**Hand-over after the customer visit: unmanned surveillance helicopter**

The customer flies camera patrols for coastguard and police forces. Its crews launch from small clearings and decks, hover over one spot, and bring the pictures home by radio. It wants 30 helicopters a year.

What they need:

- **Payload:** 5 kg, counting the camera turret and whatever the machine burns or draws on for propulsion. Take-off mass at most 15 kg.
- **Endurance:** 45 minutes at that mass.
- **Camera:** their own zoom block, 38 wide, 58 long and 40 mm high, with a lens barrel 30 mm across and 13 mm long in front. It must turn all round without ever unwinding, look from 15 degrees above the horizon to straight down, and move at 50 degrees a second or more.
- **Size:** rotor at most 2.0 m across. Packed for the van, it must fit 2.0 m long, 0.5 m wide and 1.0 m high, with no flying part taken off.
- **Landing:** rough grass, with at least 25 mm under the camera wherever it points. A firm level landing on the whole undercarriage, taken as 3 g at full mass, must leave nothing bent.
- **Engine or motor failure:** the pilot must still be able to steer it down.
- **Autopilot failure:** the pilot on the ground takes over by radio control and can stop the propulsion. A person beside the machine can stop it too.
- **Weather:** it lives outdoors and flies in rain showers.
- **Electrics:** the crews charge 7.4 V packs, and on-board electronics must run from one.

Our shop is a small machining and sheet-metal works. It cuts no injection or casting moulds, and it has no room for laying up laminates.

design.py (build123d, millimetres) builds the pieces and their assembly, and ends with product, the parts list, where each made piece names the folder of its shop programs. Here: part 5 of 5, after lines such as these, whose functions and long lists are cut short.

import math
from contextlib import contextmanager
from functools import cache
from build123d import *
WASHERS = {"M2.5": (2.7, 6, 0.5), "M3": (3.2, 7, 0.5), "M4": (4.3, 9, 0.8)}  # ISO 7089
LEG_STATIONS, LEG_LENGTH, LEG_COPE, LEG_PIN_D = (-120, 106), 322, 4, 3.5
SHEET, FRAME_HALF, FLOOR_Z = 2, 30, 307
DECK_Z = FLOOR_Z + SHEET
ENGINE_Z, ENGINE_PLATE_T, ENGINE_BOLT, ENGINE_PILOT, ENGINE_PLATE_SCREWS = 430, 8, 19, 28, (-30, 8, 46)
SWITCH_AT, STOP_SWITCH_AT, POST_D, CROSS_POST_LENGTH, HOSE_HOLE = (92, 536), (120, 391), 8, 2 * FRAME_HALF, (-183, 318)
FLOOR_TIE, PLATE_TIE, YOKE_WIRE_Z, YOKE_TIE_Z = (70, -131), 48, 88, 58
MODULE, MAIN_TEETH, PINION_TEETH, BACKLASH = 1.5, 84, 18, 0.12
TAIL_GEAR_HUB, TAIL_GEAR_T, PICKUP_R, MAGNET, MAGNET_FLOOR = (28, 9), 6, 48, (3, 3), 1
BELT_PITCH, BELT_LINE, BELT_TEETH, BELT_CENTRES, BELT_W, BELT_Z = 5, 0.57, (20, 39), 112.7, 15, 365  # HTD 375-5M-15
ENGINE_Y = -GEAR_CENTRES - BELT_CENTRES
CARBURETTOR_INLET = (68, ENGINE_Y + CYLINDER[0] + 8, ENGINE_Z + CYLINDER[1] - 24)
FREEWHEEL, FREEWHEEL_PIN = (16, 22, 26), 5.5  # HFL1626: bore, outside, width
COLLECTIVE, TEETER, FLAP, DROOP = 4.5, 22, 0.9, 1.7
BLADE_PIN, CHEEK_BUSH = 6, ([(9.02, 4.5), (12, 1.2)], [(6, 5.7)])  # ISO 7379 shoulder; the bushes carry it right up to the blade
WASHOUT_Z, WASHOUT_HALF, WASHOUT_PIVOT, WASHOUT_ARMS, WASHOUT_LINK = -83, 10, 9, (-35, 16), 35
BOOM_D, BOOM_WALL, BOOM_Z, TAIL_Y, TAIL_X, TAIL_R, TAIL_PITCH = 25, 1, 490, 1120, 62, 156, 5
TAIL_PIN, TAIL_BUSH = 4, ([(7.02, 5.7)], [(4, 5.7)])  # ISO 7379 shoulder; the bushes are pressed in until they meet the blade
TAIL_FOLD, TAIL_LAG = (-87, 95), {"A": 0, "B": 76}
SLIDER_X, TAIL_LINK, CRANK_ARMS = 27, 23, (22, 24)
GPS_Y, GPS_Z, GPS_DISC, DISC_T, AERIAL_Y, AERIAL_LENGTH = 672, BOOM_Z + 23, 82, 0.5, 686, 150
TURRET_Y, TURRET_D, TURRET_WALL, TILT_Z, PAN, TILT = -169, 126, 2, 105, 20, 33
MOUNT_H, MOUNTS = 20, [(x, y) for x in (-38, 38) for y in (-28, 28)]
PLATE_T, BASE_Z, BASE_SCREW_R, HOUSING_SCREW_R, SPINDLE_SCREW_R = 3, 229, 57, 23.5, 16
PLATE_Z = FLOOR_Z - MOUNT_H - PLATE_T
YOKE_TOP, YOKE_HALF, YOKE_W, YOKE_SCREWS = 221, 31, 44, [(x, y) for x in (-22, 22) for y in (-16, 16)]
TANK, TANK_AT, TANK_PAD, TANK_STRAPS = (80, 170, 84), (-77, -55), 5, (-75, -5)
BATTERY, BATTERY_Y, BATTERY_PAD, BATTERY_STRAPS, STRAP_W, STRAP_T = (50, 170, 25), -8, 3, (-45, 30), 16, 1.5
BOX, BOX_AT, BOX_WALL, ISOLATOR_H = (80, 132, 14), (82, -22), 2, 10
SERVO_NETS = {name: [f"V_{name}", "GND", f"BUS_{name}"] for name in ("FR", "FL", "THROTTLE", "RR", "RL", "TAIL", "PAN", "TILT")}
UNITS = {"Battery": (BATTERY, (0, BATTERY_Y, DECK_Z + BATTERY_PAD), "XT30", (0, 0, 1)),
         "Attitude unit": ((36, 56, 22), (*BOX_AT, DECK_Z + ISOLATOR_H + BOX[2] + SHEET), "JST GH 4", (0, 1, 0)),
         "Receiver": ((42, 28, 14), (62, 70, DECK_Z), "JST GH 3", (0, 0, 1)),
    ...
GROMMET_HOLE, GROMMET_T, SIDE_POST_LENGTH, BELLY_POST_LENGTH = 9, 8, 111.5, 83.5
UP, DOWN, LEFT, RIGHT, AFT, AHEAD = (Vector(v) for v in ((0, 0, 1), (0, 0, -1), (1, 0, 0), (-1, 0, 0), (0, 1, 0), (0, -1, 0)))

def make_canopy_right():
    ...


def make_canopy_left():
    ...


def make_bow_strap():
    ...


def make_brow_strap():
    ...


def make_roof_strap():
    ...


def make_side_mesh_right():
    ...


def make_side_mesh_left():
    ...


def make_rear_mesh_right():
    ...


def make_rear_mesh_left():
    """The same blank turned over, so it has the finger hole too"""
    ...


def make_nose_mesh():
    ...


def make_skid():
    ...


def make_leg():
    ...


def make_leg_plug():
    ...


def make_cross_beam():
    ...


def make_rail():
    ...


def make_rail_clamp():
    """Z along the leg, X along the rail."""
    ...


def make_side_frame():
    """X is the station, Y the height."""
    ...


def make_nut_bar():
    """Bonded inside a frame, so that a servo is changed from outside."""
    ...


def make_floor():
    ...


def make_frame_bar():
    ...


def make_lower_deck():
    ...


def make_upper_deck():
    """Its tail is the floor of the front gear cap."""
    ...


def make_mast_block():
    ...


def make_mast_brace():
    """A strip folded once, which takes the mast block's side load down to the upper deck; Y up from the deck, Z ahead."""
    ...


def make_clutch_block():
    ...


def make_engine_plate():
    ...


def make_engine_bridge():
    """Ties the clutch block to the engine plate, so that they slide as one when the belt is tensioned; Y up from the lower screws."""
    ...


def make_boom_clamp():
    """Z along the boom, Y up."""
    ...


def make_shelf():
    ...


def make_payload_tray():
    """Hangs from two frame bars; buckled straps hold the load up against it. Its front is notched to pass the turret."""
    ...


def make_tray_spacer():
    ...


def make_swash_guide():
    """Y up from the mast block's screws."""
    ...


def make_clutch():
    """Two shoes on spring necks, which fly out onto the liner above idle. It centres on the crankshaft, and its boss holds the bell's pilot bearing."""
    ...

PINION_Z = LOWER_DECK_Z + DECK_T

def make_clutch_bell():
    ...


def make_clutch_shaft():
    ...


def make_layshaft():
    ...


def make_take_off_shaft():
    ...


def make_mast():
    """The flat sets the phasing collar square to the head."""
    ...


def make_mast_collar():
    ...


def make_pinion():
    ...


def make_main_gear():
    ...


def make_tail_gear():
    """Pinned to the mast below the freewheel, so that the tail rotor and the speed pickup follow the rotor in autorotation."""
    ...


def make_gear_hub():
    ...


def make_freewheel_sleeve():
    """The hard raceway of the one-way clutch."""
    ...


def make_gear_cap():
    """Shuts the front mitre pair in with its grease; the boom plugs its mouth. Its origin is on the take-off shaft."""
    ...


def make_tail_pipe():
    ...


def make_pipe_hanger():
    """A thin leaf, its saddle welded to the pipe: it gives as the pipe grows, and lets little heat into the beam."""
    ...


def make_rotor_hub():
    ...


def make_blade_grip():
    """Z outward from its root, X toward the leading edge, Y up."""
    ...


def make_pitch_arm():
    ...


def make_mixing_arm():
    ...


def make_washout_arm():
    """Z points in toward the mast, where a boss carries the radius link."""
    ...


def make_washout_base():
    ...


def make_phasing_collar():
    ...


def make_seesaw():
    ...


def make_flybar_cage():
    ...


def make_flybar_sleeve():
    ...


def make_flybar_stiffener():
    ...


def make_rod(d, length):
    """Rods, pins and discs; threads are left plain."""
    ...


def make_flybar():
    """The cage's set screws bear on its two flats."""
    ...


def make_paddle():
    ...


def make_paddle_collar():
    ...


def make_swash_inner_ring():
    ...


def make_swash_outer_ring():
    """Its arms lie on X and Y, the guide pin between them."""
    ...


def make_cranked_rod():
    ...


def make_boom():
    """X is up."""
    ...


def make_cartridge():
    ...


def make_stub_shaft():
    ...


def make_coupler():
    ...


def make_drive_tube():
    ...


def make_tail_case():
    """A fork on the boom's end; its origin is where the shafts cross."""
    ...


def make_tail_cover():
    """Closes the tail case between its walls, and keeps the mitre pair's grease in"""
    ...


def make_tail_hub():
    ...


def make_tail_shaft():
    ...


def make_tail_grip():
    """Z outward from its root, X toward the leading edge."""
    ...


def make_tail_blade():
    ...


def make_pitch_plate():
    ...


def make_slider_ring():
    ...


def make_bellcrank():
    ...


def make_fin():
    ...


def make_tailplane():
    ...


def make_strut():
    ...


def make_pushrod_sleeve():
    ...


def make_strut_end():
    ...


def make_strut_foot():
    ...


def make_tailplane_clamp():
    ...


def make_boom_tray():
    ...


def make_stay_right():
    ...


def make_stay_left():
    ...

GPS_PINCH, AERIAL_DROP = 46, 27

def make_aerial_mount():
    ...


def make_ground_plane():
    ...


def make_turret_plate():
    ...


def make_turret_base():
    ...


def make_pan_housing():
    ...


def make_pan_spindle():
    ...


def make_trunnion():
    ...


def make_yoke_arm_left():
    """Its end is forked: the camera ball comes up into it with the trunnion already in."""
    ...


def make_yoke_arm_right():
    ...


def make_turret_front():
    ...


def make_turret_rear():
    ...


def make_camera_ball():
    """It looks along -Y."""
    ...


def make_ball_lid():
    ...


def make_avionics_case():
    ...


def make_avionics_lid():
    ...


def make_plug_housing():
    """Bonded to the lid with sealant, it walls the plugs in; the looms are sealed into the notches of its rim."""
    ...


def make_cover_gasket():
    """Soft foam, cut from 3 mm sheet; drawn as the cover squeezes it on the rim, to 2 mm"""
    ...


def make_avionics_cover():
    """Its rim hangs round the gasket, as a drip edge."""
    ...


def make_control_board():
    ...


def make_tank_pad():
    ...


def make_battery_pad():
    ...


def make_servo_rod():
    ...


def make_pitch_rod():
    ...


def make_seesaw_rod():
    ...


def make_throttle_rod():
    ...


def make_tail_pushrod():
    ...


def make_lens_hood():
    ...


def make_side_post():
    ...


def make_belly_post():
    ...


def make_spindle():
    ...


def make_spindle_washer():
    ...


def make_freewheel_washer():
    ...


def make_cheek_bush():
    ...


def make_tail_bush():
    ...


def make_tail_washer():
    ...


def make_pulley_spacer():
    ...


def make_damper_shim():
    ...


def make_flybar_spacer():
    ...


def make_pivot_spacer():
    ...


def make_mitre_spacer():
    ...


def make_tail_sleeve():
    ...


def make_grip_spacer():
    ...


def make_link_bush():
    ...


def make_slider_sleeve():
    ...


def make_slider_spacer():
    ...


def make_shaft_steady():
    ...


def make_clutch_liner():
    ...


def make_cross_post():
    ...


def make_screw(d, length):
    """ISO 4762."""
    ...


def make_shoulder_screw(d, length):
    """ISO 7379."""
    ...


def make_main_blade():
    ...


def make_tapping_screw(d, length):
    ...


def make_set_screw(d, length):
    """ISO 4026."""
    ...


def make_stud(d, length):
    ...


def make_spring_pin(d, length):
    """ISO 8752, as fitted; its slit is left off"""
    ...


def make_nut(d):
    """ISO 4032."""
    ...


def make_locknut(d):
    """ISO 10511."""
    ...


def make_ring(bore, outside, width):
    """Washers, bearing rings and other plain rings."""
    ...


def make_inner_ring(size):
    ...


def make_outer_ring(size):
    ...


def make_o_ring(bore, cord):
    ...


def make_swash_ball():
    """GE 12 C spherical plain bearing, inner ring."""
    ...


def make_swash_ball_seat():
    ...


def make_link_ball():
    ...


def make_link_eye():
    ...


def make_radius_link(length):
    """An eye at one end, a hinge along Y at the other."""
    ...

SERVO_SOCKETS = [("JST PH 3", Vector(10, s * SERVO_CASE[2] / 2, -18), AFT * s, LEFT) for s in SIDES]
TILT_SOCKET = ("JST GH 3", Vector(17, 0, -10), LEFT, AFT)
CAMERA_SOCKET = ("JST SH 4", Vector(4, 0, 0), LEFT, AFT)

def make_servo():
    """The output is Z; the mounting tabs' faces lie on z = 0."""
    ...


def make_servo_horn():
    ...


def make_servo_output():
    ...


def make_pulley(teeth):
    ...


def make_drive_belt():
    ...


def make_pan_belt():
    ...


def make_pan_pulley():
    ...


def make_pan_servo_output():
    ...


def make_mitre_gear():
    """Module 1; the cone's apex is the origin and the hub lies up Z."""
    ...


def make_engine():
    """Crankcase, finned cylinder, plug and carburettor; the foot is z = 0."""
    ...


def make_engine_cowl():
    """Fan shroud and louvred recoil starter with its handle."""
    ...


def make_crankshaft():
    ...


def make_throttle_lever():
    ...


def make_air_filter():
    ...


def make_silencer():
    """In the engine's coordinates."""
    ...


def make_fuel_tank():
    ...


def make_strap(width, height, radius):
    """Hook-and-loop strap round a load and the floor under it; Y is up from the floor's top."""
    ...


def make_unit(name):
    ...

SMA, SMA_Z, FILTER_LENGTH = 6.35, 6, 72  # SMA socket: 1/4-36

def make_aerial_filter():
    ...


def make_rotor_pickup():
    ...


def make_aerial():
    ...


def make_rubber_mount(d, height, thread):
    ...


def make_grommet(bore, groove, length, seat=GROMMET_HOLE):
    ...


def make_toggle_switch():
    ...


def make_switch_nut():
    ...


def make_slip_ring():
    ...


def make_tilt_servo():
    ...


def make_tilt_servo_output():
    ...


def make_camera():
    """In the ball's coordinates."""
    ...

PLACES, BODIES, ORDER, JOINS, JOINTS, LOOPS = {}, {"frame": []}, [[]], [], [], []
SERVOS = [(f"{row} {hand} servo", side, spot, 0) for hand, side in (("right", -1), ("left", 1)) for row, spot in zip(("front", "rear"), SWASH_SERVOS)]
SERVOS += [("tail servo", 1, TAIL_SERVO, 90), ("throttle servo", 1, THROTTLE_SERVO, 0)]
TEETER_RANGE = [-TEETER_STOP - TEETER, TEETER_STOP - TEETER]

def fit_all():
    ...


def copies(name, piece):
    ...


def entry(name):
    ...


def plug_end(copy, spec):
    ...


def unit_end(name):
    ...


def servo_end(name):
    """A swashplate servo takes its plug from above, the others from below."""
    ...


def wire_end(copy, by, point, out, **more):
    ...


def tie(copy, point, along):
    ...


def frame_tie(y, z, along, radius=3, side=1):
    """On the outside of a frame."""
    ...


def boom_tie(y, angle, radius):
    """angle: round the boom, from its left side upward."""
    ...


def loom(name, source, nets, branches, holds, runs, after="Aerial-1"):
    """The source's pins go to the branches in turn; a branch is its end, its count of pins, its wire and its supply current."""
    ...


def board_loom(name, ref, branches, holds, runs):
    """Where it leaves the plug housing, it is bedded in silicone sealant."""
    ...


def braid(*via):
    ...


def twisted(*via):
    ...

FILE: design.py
def harnesses():
    def servos(*names):
        return {name: (servo_end(name), 3, "AWG24 silicone", 1) for name in names}

    def units(*names):
        return {name: (unit_end(name), int(UNITS[name][2][-1]), "AWG26 PTFE", 0.6 if name == "Radio" else 0.1) for name in names}

    def in_turret(x, y, z):
        return yoke.from_local_coords((x, y, z))

    yoke, ring_z = Plane(Pos(0, TURRET_Y, TILT_Z) * Rot(0, 0, PAN)), PLATE_Z + PLATE_T
    return [
        board_loom("Battery lead", "J1", {"battery": (unit_end("Battery"), 2, "AWG16 silicone", 8)}, {}, [["source", 28, "port", 60, (14, -20, 366), "battery"]]),
        board_loom("Front loom", "J2", {**servos("front right", "front left", "throttle"),
                                        "pickup": (wire_end("Rotor pickup-1", "lead", (5, -PICKUP_R, PINION_Z + 3), LEFT), 3, "AWG26 PTFE", 0.02)},
                   {"rib": frame_tie(-111, 388, UP), "top": frame_tie(-80, 480, UP, 2.4), "foot": tie("Side frame-2", (FRAME_HALF - 2, -200, 328.5), AFT)},
                   [["source", 55, "port"], braid("port", 48, "rib"), braid("rib", 105, "top"), twisted("top", 135, (36, -76, 524), (30, -54, 535), (0, -50, 540), "front right"),
                    twisted("top", 105, (37, -74, 520), (30, -50, 534), "front left"), braid("rib", 135, (36, -126, 350), (24, -160, 332), "foot"), braid("foot", 65, (24, -235, 322), "throttle"),
                    twisted("rib", 115, (40, -90, 408), (32, -58, 403), (18, -48, 418), "pickup")]),
        board_loom("Rear loom", "J3", {**servos("rear right", "rear left", "tail"), **units("Yaw gyro"),
                                       "switch": (wire_end("Main switch-1", "solder", (12.5 - FRAME_HALF, SWITCH_AT[0] + 1, SWITCH_AT[1]), AFT, row=UP, pitch=4.7), 2, "AWG26 PTFE", 0.01)},
                   {"rib": frame_tie(80.5, 444, UP), "top": frame_tie(106, 518, UP, 2.6)},
                   [["source", 60, "port"], braid("port", 105, (48, 72, 385), "rib"), twisted("top", 125, (36, 88, 540), (30, 58, 536), (0, 50, 538), "rear right"), twisted("top", 100, (38, 88, 536), (30, 52, 534), "rear left"),
                    twisted("rib", 125, (40, 96, 458), (26, 116, 440), (14, 150, 426), "tail"), braid("rib", 85, "top"),
                    twisted("top", 115, (36, 106, 578), (14, 108, 590), "Yaw gyro"), twisted("top", 95, (30, 122, 538), (0, 114, 537), "switch")]),
        board_loom("Cut-out lead", "J4", units("Ignition cut-out"), {}, [twisted("source", 55, "port", 85, (76, -112, 356), "Ignition cut-out")]),
        {"name": "Magneto lead", "after": "Aerial-1",
         "ends": {"magneto": wire_end("Engine-1", "lead", (0, ENGINE_Y + 28, ENGINE_Z + 40), AFT),
                  "cut-out": wire_end("Ignition cut-out-1", "lead", Vector(UNITS["Ignition cut-out"][1]) + (0, -UNITS["Ignition cut-out"][0][1] / 2, 6), AHEAD),
                  "switch": wire_end("Stop switch-1", "solder", (12.5 - FRAME_HALF, STOP_SWITCH_AT[0] - 1, STOP_SWITCH_AT[1]), AHEAD, row=UP, pitch=4.7)},
         "holds": {"left": frame_tie(-162, 418, AFT, 2.4), **{name: frame_tie(y, 416, AFT, 2.4, -1) for name, y in (("front", -128), ("middle", -54), ("rear", 44))}},
         "runs": [twisted("cut-out", 130, (44, -146, 336), (38, -138, 396), "left", 125, (42, -180, 438), (36, -160, 458), (20, -142, 468), "magneto"),
                  twisted("magneto", 110, (-20, -142, 468), (-40, -150, 444), "front", 78, "middle", 102, "rear", 90, (-35, 78, 410), (-22, 100, 393), "switch")],
         "wires": [[net, f"magneto.{pin}", f"{end}.{pin}", f"AWG22 600 V {colour}", 0.5]
                   for end in ("cut-out", "switch") for pin, net, colour in ((1, "MAGNETO", "white"), (2, "ENGINE_EARTH", "black"))]},
        board_loom("Turret loom", "J5", {"pan": (plug_end("Pan servo-1", SERVO_SOCKETS[0]), 3, "AWG26 silicone", 0.3),
                                         "slip ring": (wire_end("Slip ring-1", "lead", (0, TURRET_Y, ring_z + 2), UP), 6, "AWG28 PTFE", 0.8)},
                   {"floor": tie("Floor-1", (*FLOOR_TIE, DECK_Z + 2.2), AFT), "plate": tie("Turret plate-1", (PLATE_TIE, TURRET_Y, ring_z + 2.2), LEFT)},
                   [["source", 65, "port"], braid("port", 90, (92, -106, 345), "floor"), braid("floor", 68, (72, -156, 304), "plate"), twisted("plate", 65, "pan"), ["plate", 60, (14, TURRET_Y, 300), "slip ring"]]),
        board_loom("Attitude lead", "J6", units("Attitude unit"), {}, [twisted("source", 95, (103, -10, 360), (94, 22, 354), "Attitude unit")]),
        board_loom("Boom loom", "J7", units("Radio", "Compass", "Satellite receiver"),
                   {"rib": frame_tie(113, 370, (0, 0.3, 0.95), 2.6), "corner": frame_tie(152, 420, (0, 0.98, 0.2), 2.6), "root": boom_tie(262, -90, 2.6),
                    "front": boom_tie(385, 20, 2.6), "tray": boom_tie(500, 0, 2), "rear": boom_tie(596, 90, 1.4)},
                   [["source", 70, "port"], braid("port", 120, (78, 88, 350), "rib"), braid("rib", 70, "corner", 145, (33, 188, 420), (14, 222, 438), "root"), braid("root", 135, (14, 325, 479), "front"),
                    twisted("front", 70, (28, 428, 508), "Radio"), braid("front", 125, (23, 470, 499), "tray"), twisted("tray", 55, (30, 520, 500), "Compass"),
                    twisted("tray", 110, (20, 546, 494), (12, 576, 502), "rear"), twisted("rear", 65, (0, 628, 519), "Satellite receiver")]),
        board_loom("Receiver lead", "J8", units("Receiver"), {}, [twisted("source", 55, "port", 70, "Receiver")]),
        loom("Gimbal loom", wire_end("Slip ring rotor-1", "solder", (0, TURRET_Y, ring_z - 27), DOWN, row=AFT, pitch=1.1),  # spliced to the ring's flying leads
             zip((1, 2, 3, 4, 2, 5, 6), SERVO_NETS["TILT"] + ["5V_CAMERA", "GND", "CAMERA_TX", "VIDEO"]),
             {"tilt": (plug_end("Tilt servo-1", TILT_SOCKET), 3, "AWG28 PTFE", 0.3), "camera": ({**plug_end("Camera-1", CAMERA_SOCKET), "after": "Camera-1"}, 4, "AWG30 silicone", 0.5)},
             {hand: tie(f"Yoke arm {hand}-1", in_turret(s * (YOKE_HALF + SHEET + 1.2), 0, YOKE_TIE_Z), UP) for hand, s in (("right", -1), ("left", 1))},
             [["source", 145, in_turret(0, 0, 108), in_turret(-8, 16, 92), in_turret(-30, 0, YOKE_WIRE_Z), "right"], ["right", 45, "tilt"],
              ["source", 145, in_turret(0, 0, 108), in_turret(8, 16, 92), in_turret(30, 0, YOKE_WIRE_Z), "left"], ["left", 100, in_turret(47, 0, 14), in_turret(34, 0, 0), "camera"]], "Tilt servo-1"),
        {"name": "Aerial lead", "after": "Aerial-1",
         "ends": {"filter": wire_end("Aerial filter-1", "solder", (PLACES["Aerial filter"][0] * Pos(0, 0, FILTER_LENGTH + 4)).position, AHEAD),  # through a soldered SMA plug
                  "aerial": wire_end("Aerial-1", "lead", (0, AERIAL_Y - 3.2, BOOM_Z + 7 - AERIAL_DROP), AHEAD)},
         "holds": {"front": boom_tie(372, 200, 1.1), "tray": boom_tie(512, 210, 1.1), "rear": boom_tie(620, 270, 1.1)},
         "runs": [["filter", 85, (-12, 326, 502), "front", 150, (-17, 470, 480), "tray", 115, (-16, 546, 480), "rear", 70, "aerial"]],
         "cables": [{"kind": "RG178 coax", "d": 1.8, "from": "filter", "to": "aerial"}]},
        {"name": "Fuel line", "after": "Aerial-1",
         "ends": {"tank": wire_end("Fuel tank-1", "fitting", (PLACES["Fuel tank"][0] * Pos(0, -TANK[1] / 2 - 16, -7)).position, AHEAD),
                  "carburettor": wire_end("Engine-1", "fitting", CARBURETTOR_INLET, DOWN)},
         "holds": {"frame": {"by": "Hose grommet-2", "at": (FRAME_HALF + 1, *HOSE_HOLE), "along": LEFT}},
         "runs": [["tank", 145, (-66, -184, 328), (-FRAME_HALF, *HOSE_HOLE), "frame", 165, (72, -205, 350), "carburettor"]],
         "cables": [{"kind": "PU hose 6x3.2", "d": 6, "from": "tank", "to": "carburettor"}]}]


if __name__ == "__main__":
    fit_all()
    assembly = Compound(children=[
        *copies("Floor", make_floor()),  # Floor
        *copies("Cross beam", make_cross_beam()),  # Cross beam
        *copies("Threadlock screw M4x10", make_screw(4, 10)),  # Threadlock screw M4x10
        *copies("Skid", make_skid()),  # Skid
        *copies("Leg", make_leg()),  # Leg
        *copies("Rail", make_rail()),  # Rail
        *copies("Rail clamp", make_rail_clamp()),  # Rail clamp
        *copies("Threadlock screw M3x14", make_screw(3, 14)),  # Threadlock screw M3x14
        *copies("Locknut M3", make_locknut(3)),  # Locknut M3
        *copies("Leg plug", make_leg_plug()),  # Leg plug
        *copies("Threadlock screw M4x18", make_screw(4, 18)),  # Threadlock screw M4x18
        *copies("Locknut M4", make_locknut(4)),  # Locknut M4
        *copies("Spring pin 3.5x22", make_spring_pin(LEG_PIN_D, 22)),  # Spring pin 3.5x22
        *copies("Strut foot", make_strut_foot()),  # Strut foot
        *copies("Belly post", make_belly_post()),  # Belly post
        *copies("Threadlock screw M3x8", make_screw(3, 8)),  # Threadlock screw M3x8
        *copies("Turret base", make_turret_base()),  # Turret base
        *copies("Pan housing", make_pan_housing()),  # Pan housing
        *copies("Bearing 6804 outer", make_outer_ring("6804")),  # Bearing 6804 outer
        *copies("Bearing 6804 inner", make_inner_ring("6804")),  # Bearing 6804 inner
        *copies("Pan spindle", make_pan_spindle()),  # Pan spindle
        *copies("Drive grommet", make_grommet(6.5, 2, 6)),  # Drive grommet
        *copies("Yoke arm right", make_yoke_arm_right()),  # Yoke arm right
        *copies("Yoke arm left", make_yoke_arm_left()),  # Yoke arm left
        *copies("Camera ball", make_camera_ball()),  # Camera ball
        *copies("Bearing 6800 outer", make_outer_ring("6800")),  # Bearing 6800 outer
        *copies("Bearing 6800 inner", make_inner_ring("6800")),  # Bearing 6800 inner
        *copies("Camera", make_camera()),  # Camera
        *copies("Threadlock screw M2.5x8", make_screw(2.5, 8)),  # Threadlock screw M2.5x8
        *copies("Lens hood", make_lens_hood()),  # Lens hood
        *copies("Lens window", make_rod(40, 2)),  # Lens window
        *copies("Ball lid", make_ball_lid()),  # Ball lid
        *copies("Tapping screw 2.2x6.5", make_tapping_screw(2.2, 6.5)),  # Tapping screw 2.2x6.5
        *copies("Trunnion", make_trunnion()),  # Trunnion
        *copies("Threadlock screw M2x4", make_screw(2, 4)),  # Threadlock screw M2x4
        *copies("Tilt servo", make_tilt_servo()),  # Tilt servo
        *copies("Tilt servo output", make_tilt_servo_output()),  # Tilt servo output
        *copies("Turret rear", make_turret_rear()),  # Turret rear
        *copies("Turret front", make_turret_front()),  # Turret front
        *copies("Pan pulley", make_pan_pulley()),  # Pan pulley
        *copies("Set screw M4x4", make_set_screw(4, 4)),  # Set screw M4x4
        *copies("Turret plate", make_turret_plate()),  # Turret plate

        *copies("Pan servo", make_servo()),  # Pan servo
        *copies("Pan servo pulley", make_pan_servo_output()),  # Pan servo pulley
        *copies("Washer M2.5", make_ring(*WASHERS["M2.5"])),  # Washer M2.5
        *copies("Threadlock screw M2.5x10", make_screw(2.5, 10)),  # Threadlock screw M2.5x10
        *copies("Threadlock screw M2.5x5", make_screw(2.5, 5)),  # Threadlock screw M2.5x5
        *copies("Slip ring", make_slip_ring()),  # Slip ring
        *copies("Slip ring rotor", make_rod(7, 21)),  # Slip ring rotor
        *copies("Turret mount", make_rubber_mount(15, MOUNT_H, 4)),  # Turret mount
        *copies("Washer M4", make_ring(*WASHERS["M4"])),  # Washer M4
        *copies("Threadlock screw M4x8", make_screw(4, 8)),  # Threadlock screw M4x8
        *copies("Threadlock screw M4x6", make_screw(4, 6)),  # Threadlock screw M4x6
        *copies("Pan belt", make_pan_belt()),  # Pan belt
        *copies("Tapping screw 2.9x9.5", make_tapping_screw(2.9, 9.5)),  # Tapping screw 2.9x9.5
        *copies("Frame bar", make_frame_bar()),  # Frame bar
        *copies("Tray spacer", make_tray_spacer()),  # Tray spacer
        *copies("Payload tray", make_payload_tray()),  # Payload tray
        *copies("Side frame", make_side_frame()),  # Side frame
        *copies("Nut bar", make_nut_bar()),  # Nut bar
        *copies("Servo", make_servo()),  # Servo
        *copies("Servo output", make_servo_output()),  # Servo output
        *copies("Servo horn", make_servo_horn()),  # Servo horn
        *copies("Threadlock screw M3x5", make_screw(3, 5)),  # Threadlock screw M3x5
        *copies("Hose grommet", make_grommet(6, SHEET, 6)),  # Hose grommet
        *copies("Main switch", make_toggle_switch()),  # Main switch
        *copies("Stop switch", make_toggle_switch()),  # Stop switch
        *copies("Switch nut", make_switch_nut()),  # Switch nut
        *copies("Clutch block", make_clutch_block()),  # Clutch block
        *copies("Bearing 6900 outer", make_outer_ring("6900")),  # Bearing 6900 outer
        *copies("Bearing 6900 inner", make_inner_ring("6900")),  # Bearing 6900 inner
        *copies("Clutch shaft", make_clutch_shaft()),  # Clutch shaft
        *copies("Pulley spacer", make_pulley_spacer()),  # Pulley spacer
        *copies("Clutch pulley", make_pulley(BELT_TEETH[0])),  # Clutch pulley
        *copies("Spring pin 3x18", make_spring_pin(3, 18)),  # Spring pin 3x18
        *copies("Clutch bell", make_clutch_bell()),  # Clutch bell
        *copies("Clutch liner", make_clutch_liner()),  # Clutch liner
        *copies("Engine bridge", make_engine_bridge()),  # Engine bridge
        *copies("Lower deck", make_lower_deck()),  # Lower deck
        *copies("Rotor pickup", make_rotor_pickup()),  # Rotor pickup
        *copies("Bearing 6901 outer", make_outer_ring("6901")),  # Bearing 6901 outer
        *copies("Bearing 6901 inner", make_inner_ring("6901")),  # Bearing 6901 inner
        *copies("Mast", make_mast()),  # Mast
        *copies("Freewheel sleeve", make_freewheel_sleeve()),  # Freewheel sleeve
        *copies("Gear hub", make_gear_hub()),  # Gear hub
        *copies("Freewheel", make_ring(FREEWHEEL[0] + 0.04, *FREEWHEEL[1:])),  # Freewheel
        *copies("Main gear", make_main_gear()),  # Main gear
        *copies("Threadlock screw M3x18", make_screw(3, 18)),  # Threadlock screw M3x18
        *copies("Freewheel washer", make_freewheel_washer()),  # Freewheel washer
        *copies("Tail gear", make_tail_gear()),  # Tail gear
        *copies("Pickup magnet", make_rod(*MAGNET)),  # Pickup magnet
        *copies("Spring pin 4x28", make_spring_pin(4, 28)),  # Spring pin 4x28
        *copies("Spring pin 4x20", make_spring_pin(4, 20)),  # Spring pin 4x20
        *copies("Layshaft", make_layshaft()),  # Layshaft
        *copies("Pinion", make_pinion()),  # Pinion
        *copies("Take-off shaft", make_take_off_shaft()),  # Take-off shaft
        *copies("Layshaft pulley", make_pulley(BELT_TEETH[1])),  # Layshaft pulley
        *copies("Upper deck", make_upper_deck()),  # Upper deck
        *copies("Mitre gear", make_mitre_gear()),  # Mitre gear
        *copies("Gear cap", make_gear_cap()),  # Gear cap
        *copies("Mast collar", make_mast_collar()),  # Mast collar
        *copies("Mast block", make_mast_block()),  # Mast block
        *copies("Mast brace", make_mast_brace()),  # Mast brace
        *copies("Drive belt", make_drive_belt()),  # Drive belt
        *copies("Boom clamp", make_boom_clamp()),  # Boom clamp
        *copies("Cross post", make_cross_post()),  # Cross post
        *copies("Stud M3x16", make_stud(3, 16)),  # Stud M3x16
        *copies("Side post", make_side_post()),  # Side post
        *copies("Engine", make_engine()),  # Engine
        *copies("Engine cowl", make_engine_cowl()),  # Engine cowl
        *copies("Crankshaft", make_crankshaft()),  # Crankshaft
        *copies("Throttle lever", make_throttle_lever()),  # Throttle lever
        *copies("Engine plate", make_engine_plate()),  # Engine plate
        *copies("Threadlock screw M5x16", make_screw(5, 16)),  # Threadlock screw M5x16
        *copies("Clutch", make_clutch()),  # Clutch
        *copies("Air filter", make_air_filter()),  # Air filter
        *copies("Threadlock screw M4x12", make_screw(4, 12)),  # Threadlock screw M4x12
        *copies("Silencer", make_silencer()),  # Silencer
        *copies("Lock washer", make_ring(5.4, 9, 1.8)),  # Lock washer
        *copies("Screw M5x75", make_screw(5, 75)),  # Screw M5x75
        *copies("Tail pipe", make_tail_pipe()),  # Tail pipe
        *copies("Screw M4x18", make_screw(4, 18)),  # Screw M4x18
        *copies("Nut M4", make_nut(4)),  # Nut M4
        *copies("Pipe hanger", make_pipe_hanger()),  # Pipe hanger
        *copies("Throttle rod", make_throttle_rod()),  # Throttle rod
        *copies("Link eye", make_link_eye()),  # Link eye
        *copies("Link ball", make_link_ball()),  # Link ball
        *copies("Threadlock screw M2x10", make_screw(2, 10)),  # Threadlock screw M2x10
        *copies("Swash outer ring", make_swash_outer_ring()),  # Swash outer ring
        *copies("Bearing 6805 outer", make_outer_ring("6805")),  # Bearing 6805 outer
        *copies("Bearing 6805 inner", make_inner_ring("6805")),  # Bearing 6805 inner
        *copies("Swash inner ring", make_swash_inner_ring()),  # Swash inner ring
        *copies("Swash ball seat", make_swash_ball_seat()),  # Swash ball seat
        *copies("Swash ball", make_swash_ball()),  # Swash ball
        *copies("Pin 3x30", make_rod(3, 30)),  # Pin 3x30
        *copies("Swash guide", make_swash_guide()),  # Swash guide
        *copies("Servo rod", make_servo_rod()),  # Servo rod
        *copies("Washout base", make_washout_base()),  # Washout base
        *copies("Pivot spacer", make_pivot_spacer()),  # Pivot spacer
        *copies("Washout arm", make_washout_arm()),  # Washout arm
        *copies("Bearing F683 outer", make_outer_ring("F683")),  # Bearing F683 outer
        *copies("Bearing F683 inner", make_inner_ring("F683")),  # Bearing F683 inner
        *copies("Link bush", make_link_bush()),  # Link bush
        *copies("Radius link", make_radius_link(WASHOUT_LINK)),  # Radius link
        *copies("Radius link ball", make_link_ball()),  # Radius link ball
        *copies("Phasing collar", make_phasing_collar()),  # Phasing collar
        *copies("Pin 2.5x50", make_rod(2.5, 50)),  # Pin 2.5x50
        *copies("Stainless threadlock screw M4x10", make_screw(4, 10)),  # Stainless threadlock screw M4x10
        *copies("Rotor hub", make_rotor_hub()),  # Rotor hub
        *copies("Seesaw", make_seesaw()),  # Seesaw
        *copies("Flybar sleeve", make_flybar_sleeve()),  # Flybar sleeve
        *copies("Bearing 684 outer", make_outer_ring("684")),  # Bearing 684 outer
        *copies("Bearing 684 inner", make_inner_ring("684")),  # Bearing 684 inner
        *copies("Spindle", make_spindle()),  # Spindle
        *copies("Damper", make_o_ring(10, 3)),  # Damper
        *copies("Damper shim", make_damper_shim()),  # Damper shim
        *copies("Blade grip", make_blade_grip()),  # Blade grip
        *copies("Stainless threadlock screw M3x5", make_screw(3, 5)),  # Stainless threadlock screw M3x5
        *copies("Bearing 688 outer", make_outer_ring("688")),  # Bearing 688 outer
        *copies("Bearing 688 inner", make_inner_ring("688")),  # Bearing 688 inner
        *copies("Thrust race", make_ring(11, 15.9, 1.5)),  # Thrust race
        *copies("Thrust bearing", make_ring(8, 15.6, 3.5)),  # Thrust bearing
        *copies("Spindle washer", make_spindle_washer()),  # Spindle washer
        *copies("Threadlock screw M5x12", make_screw(5, 12)),  # Threadlock screw M5x12
        *copies("Pitch arm", make_pitch_arm()),  # Pitch arm
        *copies("Stainless threadlock screw M3x8", make_screw(3, 8)),  # Stainless threadlock screw M3x8
        *copies("Mixing arm", make_mixing_arm()),  # Mixing arm
        *copies("Seesaw rod", make_seesaw_rod()),  # Seesaw rod
        *copies("Flybar spacer", make_flybar_spacer()),  # Flybar spacer
        *copies("Flybar cage", make_flybar_cage()),  # Flybar cage
        *copies("Flybar", make_flybar()),  # Flybar
        *copies("Set screw M3x3", make_set_screw(3, 3)),  # Set screw M3x3
        *copies("Flybar stiffener", make_flybar_stiffener()),  # Flybar stiffener
        *copies("Paddle collar", make_paddle_collar()),  # Paddle collar
        *copies("Paddle", make_paddle()),  # Paddle
        *copies("Threadlock screw M4x25", make_screw(4, 25)),  # Threadlock screw M4x25
        *copies("Cranked rod", make_cranked_rod()),  # Cranked rod
        *copies("Pitch rod", make_pitch_rod()),  # Pitch rod
        *copies("Boom", make_boom()),  # Boom
        *copies("Drive tube", make_drive_tube()),  # Drive tube
        *copies("Shaft steady", make_shaft_steady()),  # Shaft steady
        *copies("Steady ring", make_o_ring(19.3, 2)),  # Steady ring
        *copies("Spring pin 2x14", make_spring_pin(2, 14)),  # Spring pin 2x14
        *copies("Boom tray", make_boom_tray()),  # Boom tray
        *copies("Washer M3", make_ring(*WASHERS["M3"])),  # Washer M3
        *copies("Threadlock screw M3x16", make_screw(3, 16)),  # Threadlock screw M3x16
        *copies("Aerial mount", make_aerial_mount()),  # Aerial mount
        *copies("Tailplane clamp", make_tailplane_clamp()),  # Tailplane clamp
        *copies("Cartridge", make_cartridge()),  # Cartridge
        *copies("Bearing 686 outer", make_outer_ring("686")),  # Bearing 686 outer
        *copies("Bearing 686 inner", make_inner_ring("686")),  # Bearing 686 inner
        *copies("Stub shaft", make_stub_shaft()),  # Stub shaft
        *copies("Coupler", make_coupler()),  # Coupler
        *copies("Mitre spacer", make_mitre_spacer()),  # Mitre spacer
        *copies("Tail case", make_tail_case()),  # Tail case
        *copies("Bearing F686 outer", make_outer_ring("F686")),  # Bearing F686 outer
        *copies("Bearing F686 inner", make_inner_ring("F686")),  # Bearing F686 inner
        *copies("Tail sleeve", make_tail_sleeve()),  # Tail sleeve
        *copies("Tail shaft", make_tail_shaft()),  # Tail shaft
        *copies("Tail cover", make_tail_cover()),  # Tail cover
        *copies("Tapping screw 2.9x13", make_tapping_screw(2.9, 13)),  # Tapping screw 2.9x13
        *copies("Slider ring", make_slider_ring()),  # Slider ring
        *copies("Pin 2.5x14", make_rod(2.5, 14)),  # Pin 2.5x14
        *copies("Slider sleeve", make_slider_sleeve()),  # Slider sleeve
        *copies("Slider spacer", make_slider_spacer()),  # Slider spacer
        *copies("Pitch plate", make_pitch_plate()),  # Pitch plate
        *copies("Tail link", make_radius_link(TAIL_LINK)),  # Tail link
        *copies("Tail link ball", make_link_ball()),  # Tail link ball
        *copies("Tail hub", make_tail_hub()),  # Tail hub
        *copies("Tail grip", make_tail_grip()),  # Tail grip
        *copies("Bearing MR126 outer", make_outer_ring("MR126")),  # Bearing MR126 outer
        *copies("Bearing MR126 inner", make_inner_ring("MR126")),  # Bearing MR126 inner
        *copies("Grip spacer", make_grip_spacer()),  # Grip spacer
        *copies("Tail thrust race", make_ring(8.6, 11.9, 1.3)),  # Tail thrust race
        *copies("Tail thrust bearing", make_ring(6, 11.7, 3.2)),  # Tail thrust bearing
        *copies("Tail washer", make_tail_washer()),  # Tail washer
        *copies("Tail blade", make_tail_blade()),  # Tail blade
        *copies("Tail bush", make_tail_bush()),  # Tail bush
        *copies("Shoulder screw 4x16", make_shoulder_screw(TAIL_PIN, 16)),  # Shoulder screw 4x16
        *copies("Bellcrank", make_bellcrank()),  # Bellcrank
        *copies("Fin", make_fin()),  # Fin
        *copies("Nylon patch screw M3x8", make_screw(3, 8)),  # Nylon patch screw M3x8
        *copies("Strut", make_strut()),  # Strut
        *copies("Stay right", make_stay_right()),  # Stay right
        *copies("Strut end", make_strut_end()),  # Strut end
        *copies("Stay left", make_stay_left()),  # Stay left
        *copies("Tailplane", make_tailplane()),  # Tailplane
        *copies("Pushrod sleeve", make_pushrod_sleeve()),  # Pushrod sleeve
        *copies("Tail pushrod", make_tail_pushrod()),  # Tail pushrod
        *copies("Tank pad", make_tank_pad()),  # Tank pad
        *copies("Fuel tank", make_fuel_tank()),  # Fuel tank
        *copies("Battery pad", make_battery_pad()),  # Battery pad
        *copies("Battery", make_unit("Battery")),  # Battery
        *copies("Tank strap", make_strap(TANK[0], TANK[2] + TANK_PAD, 16)),  # Tank strap
        *copies("Battery strap", make_strap(BATTERY[0], BATTERY[2] + BATTERY_PAD, 2)),  # Battery strap
        *copies("Avionics case", make_avionics_case()),  # Avionics case
        *copies("Isolator", make_rubber_mount(10, ISOLATOR_H, 3)),  # Isolator
        *copies("Control board", make_control_board()),  # Control board
        *copies("Avionics lid", make_avionics_lid()),  # Avionics lid
        *copies("Attitude unit", make_unit("Attitude unit")),  # Attitude unit
        *copies("Plug housing", make_plug_housing()),  # Plug housing
        *copies("Receiver", make_unit("Receiver")),  # Receiver
        *copies("Ignition cut-out", make_unit("Ignition cut-out")),  # Ignition cut-out
        *copies("Shelf", make_shelf()),  # Shelf
        *copies("Yaw gyro", make_unit("Yaw gyro")),  # Yaw gyro
        *copies("Compass", make_unit("Compass")),  # Compass
        *copies("Radio", make_unit("Radio")),  # Radio
        *copies("Aerial filter", make_aerial_filter()),  # Aerial filter
        *copies("Ground plane", make_ground_plane()),  # Ground plane
        *copies("Satellite receiver", make_unit("Satellite receiver")),  # Satellite receiver
        *copies("Aerial", make_aerial()),  # Aerial
        *copies("Avionics cover", make_avionics_cover()),  # Avionics cover
        *copies("Cover gasket", make_cover_gasket()),  # Cover gasket
        *copies("Canopy right", make_canopy_right()),  # Canopy right
        *copies("Side mesh right", make_side_mesh_right()),  # Side mesh right
        *copies("Rear mesh right", make_rear_mesh_right()),  # Rear mesh right
        *copies("Grommet", make_grommet(3.2, 1.8, GROMMET_T)),  # Grommet
        *copies("Canopy left", make_canopy_left()),  # Canopy left
        *copies("Side mesh left", make_side_mesh_left()),  # Side mesh left
        *copies("Rear mesh left", make_rear_mesh_left()),  # Rear mesh left
        *copies("Nose mesh", make_nose_mesh()),  # Nose mesh
        *copies("Bow strap", make_bow_strap()),  # Bow strap
        *copies("Brow strap", make_brow_strap()),  # Brow strap
        *copies("Roof strap", make_roof_strap()),  # Roof strap
        *copies("Main blade", make_main_blade()),  # Main blade
        *copies("Cheek bush", make_cheek_bush()),  # Cheek bush
        *copies("Shoulder screw 6x25", make_shoulder_screw(BLADE_PIN, 25)),  # Shoulder screw 6x25
        *copies("Locknut M5", make_locknut(5)),  # Locknut M5
    ])

    product = {
        "name": "Unmanned surveillance helicopter",
        "yearly": 30,
        "pieces": {name: entry(name) for name in PLACES},
        "bodies": BODIES,
        "joins": JOINS,
        "joints": JOINTS,
        "loops": LOOPS,
        "stops": [{"joint": "flybar teeter", "at": end, "between": ["Seesaw-1", "Rotor hub-1"]} for end in TEETER_RANGE],
        "couples": [
            {"follows": "main gear", "drive": "main rotor", "ratio": 1, "between": ["Freewheel-1", "Freewheel sleeve-1"], "friction": True},  # the rollers wedge under power; in autorotation the mast overruns
            {"follows": "layshaft", "drive": "main gear", "ratio": -MAIN_TEETH / PINION_TEETH, "between": ["Pinion-1", "Main gear-1"]},
            {"follows": "clutch bell", "drive": "layshaft", "between": ["Clutch pulley-1", "Layshaft pulley-1"], "belt": "Drive belt-1"},
            {"follows": "engine", "drive": "clutch bell", "ratio": 1, "between": ["Clutch-1", "Clutch liner-1"],
             "friction": True},  # a centrifugal clutch, open at rest; from 4,900 rpm its shoes grip the liner and both turn as one
            {"follows": "take-off", "drive": "main rotor", "ratio": -MAIN_TEETH / PINION_TEETH, "between": ["Pinion-2", "Tail gear-1"]},
            {"follows": "tail drive", "drive": "take-off", "ratio": -1, "between": ["Mitre gear-2", "Mitre gear-1"]},
            {"follows": "tail rotor", "drive": "tail drive", "ratio": 1, "between": ["Mitre gear-4", "Mitre gear-3"]},
            {"follows": "pan servo", "drive": "turret pan", "between": ["Pan servo pulley-1", "Pan pulley-1"], "belt": "Pan belt-1"}],
        "drives": [
            {"joint": "main rotor", "by": ["Engine-1", "Crankshaft-1"], "rated": 11.6, "peak": 13.5, "speed": 8250},
            *[{"joint": name, "by": [f"Servo-{k}", f"Servo output-{k}"], "rated": 0.5, "peak": 1.2, "speed": 600} for k, (name, *_) in enumerate(SERVOS, 1)],
            {"joint": "turret pan", "by": ["Pan servo-1", "Pan servo pulley-1"], "rated": 0.5, "peak": 1.1, "speed": 60},
            {"joint": "turret tilt", "by": ["Tilt servo-1", "Tilt servo output-1"], "rated": 0.2, "peak": 0.4, "speed": 60}],
        "tools": [{"on": "Floor-1", "at": [0, 0, FLOOR_Z], "payload_kg": 5}],
        "carries": [{"on": ["Floor-1"], "newtons": 49}, {"on": ["Payload tray-1"], "newtons": 32}],
        "balances": True,  # it flies
        "order": ORDER[0],
        "harnesses": harnesses(),
        "show": [{"move": {"flybar teeter": -TEETER, "tail blade lag B": TAIL_LAG["B"], "throttle": 30, "collective": -5, "tail pitch": -3}, "seconds": 0.8},
                 {"move": {"collective": 4, "tail pitch": 3, "cyclic.tilt": 5, "turret tilt": 40}, "seconds": 1},
                 {"move": {"cyclic.tilt": 0, "tail pitch": 1}, "seconds": 0.6},
                 {"move": {"main rotor": 360, "turret pan": -110, "turret tilt": -30}, "seconds": 1.8, "steady": True},
                 {"move": {"main rotor": 720, "turret pan": 70, "turret tilt": 10}, "seconds": 1.8, "steady": True}],
        "spec": {"grams": 9700, "volts": 7.4, "run_hours": 0.75, "use": "outdoor", "rpm": 1375,
                 "flows": [{"of": "petrol", "bar": 0.1, "in": PLACES["Fuel tank"][0].position, "out": CARBURETTOR_INLET, "bore": 2}]},
    }
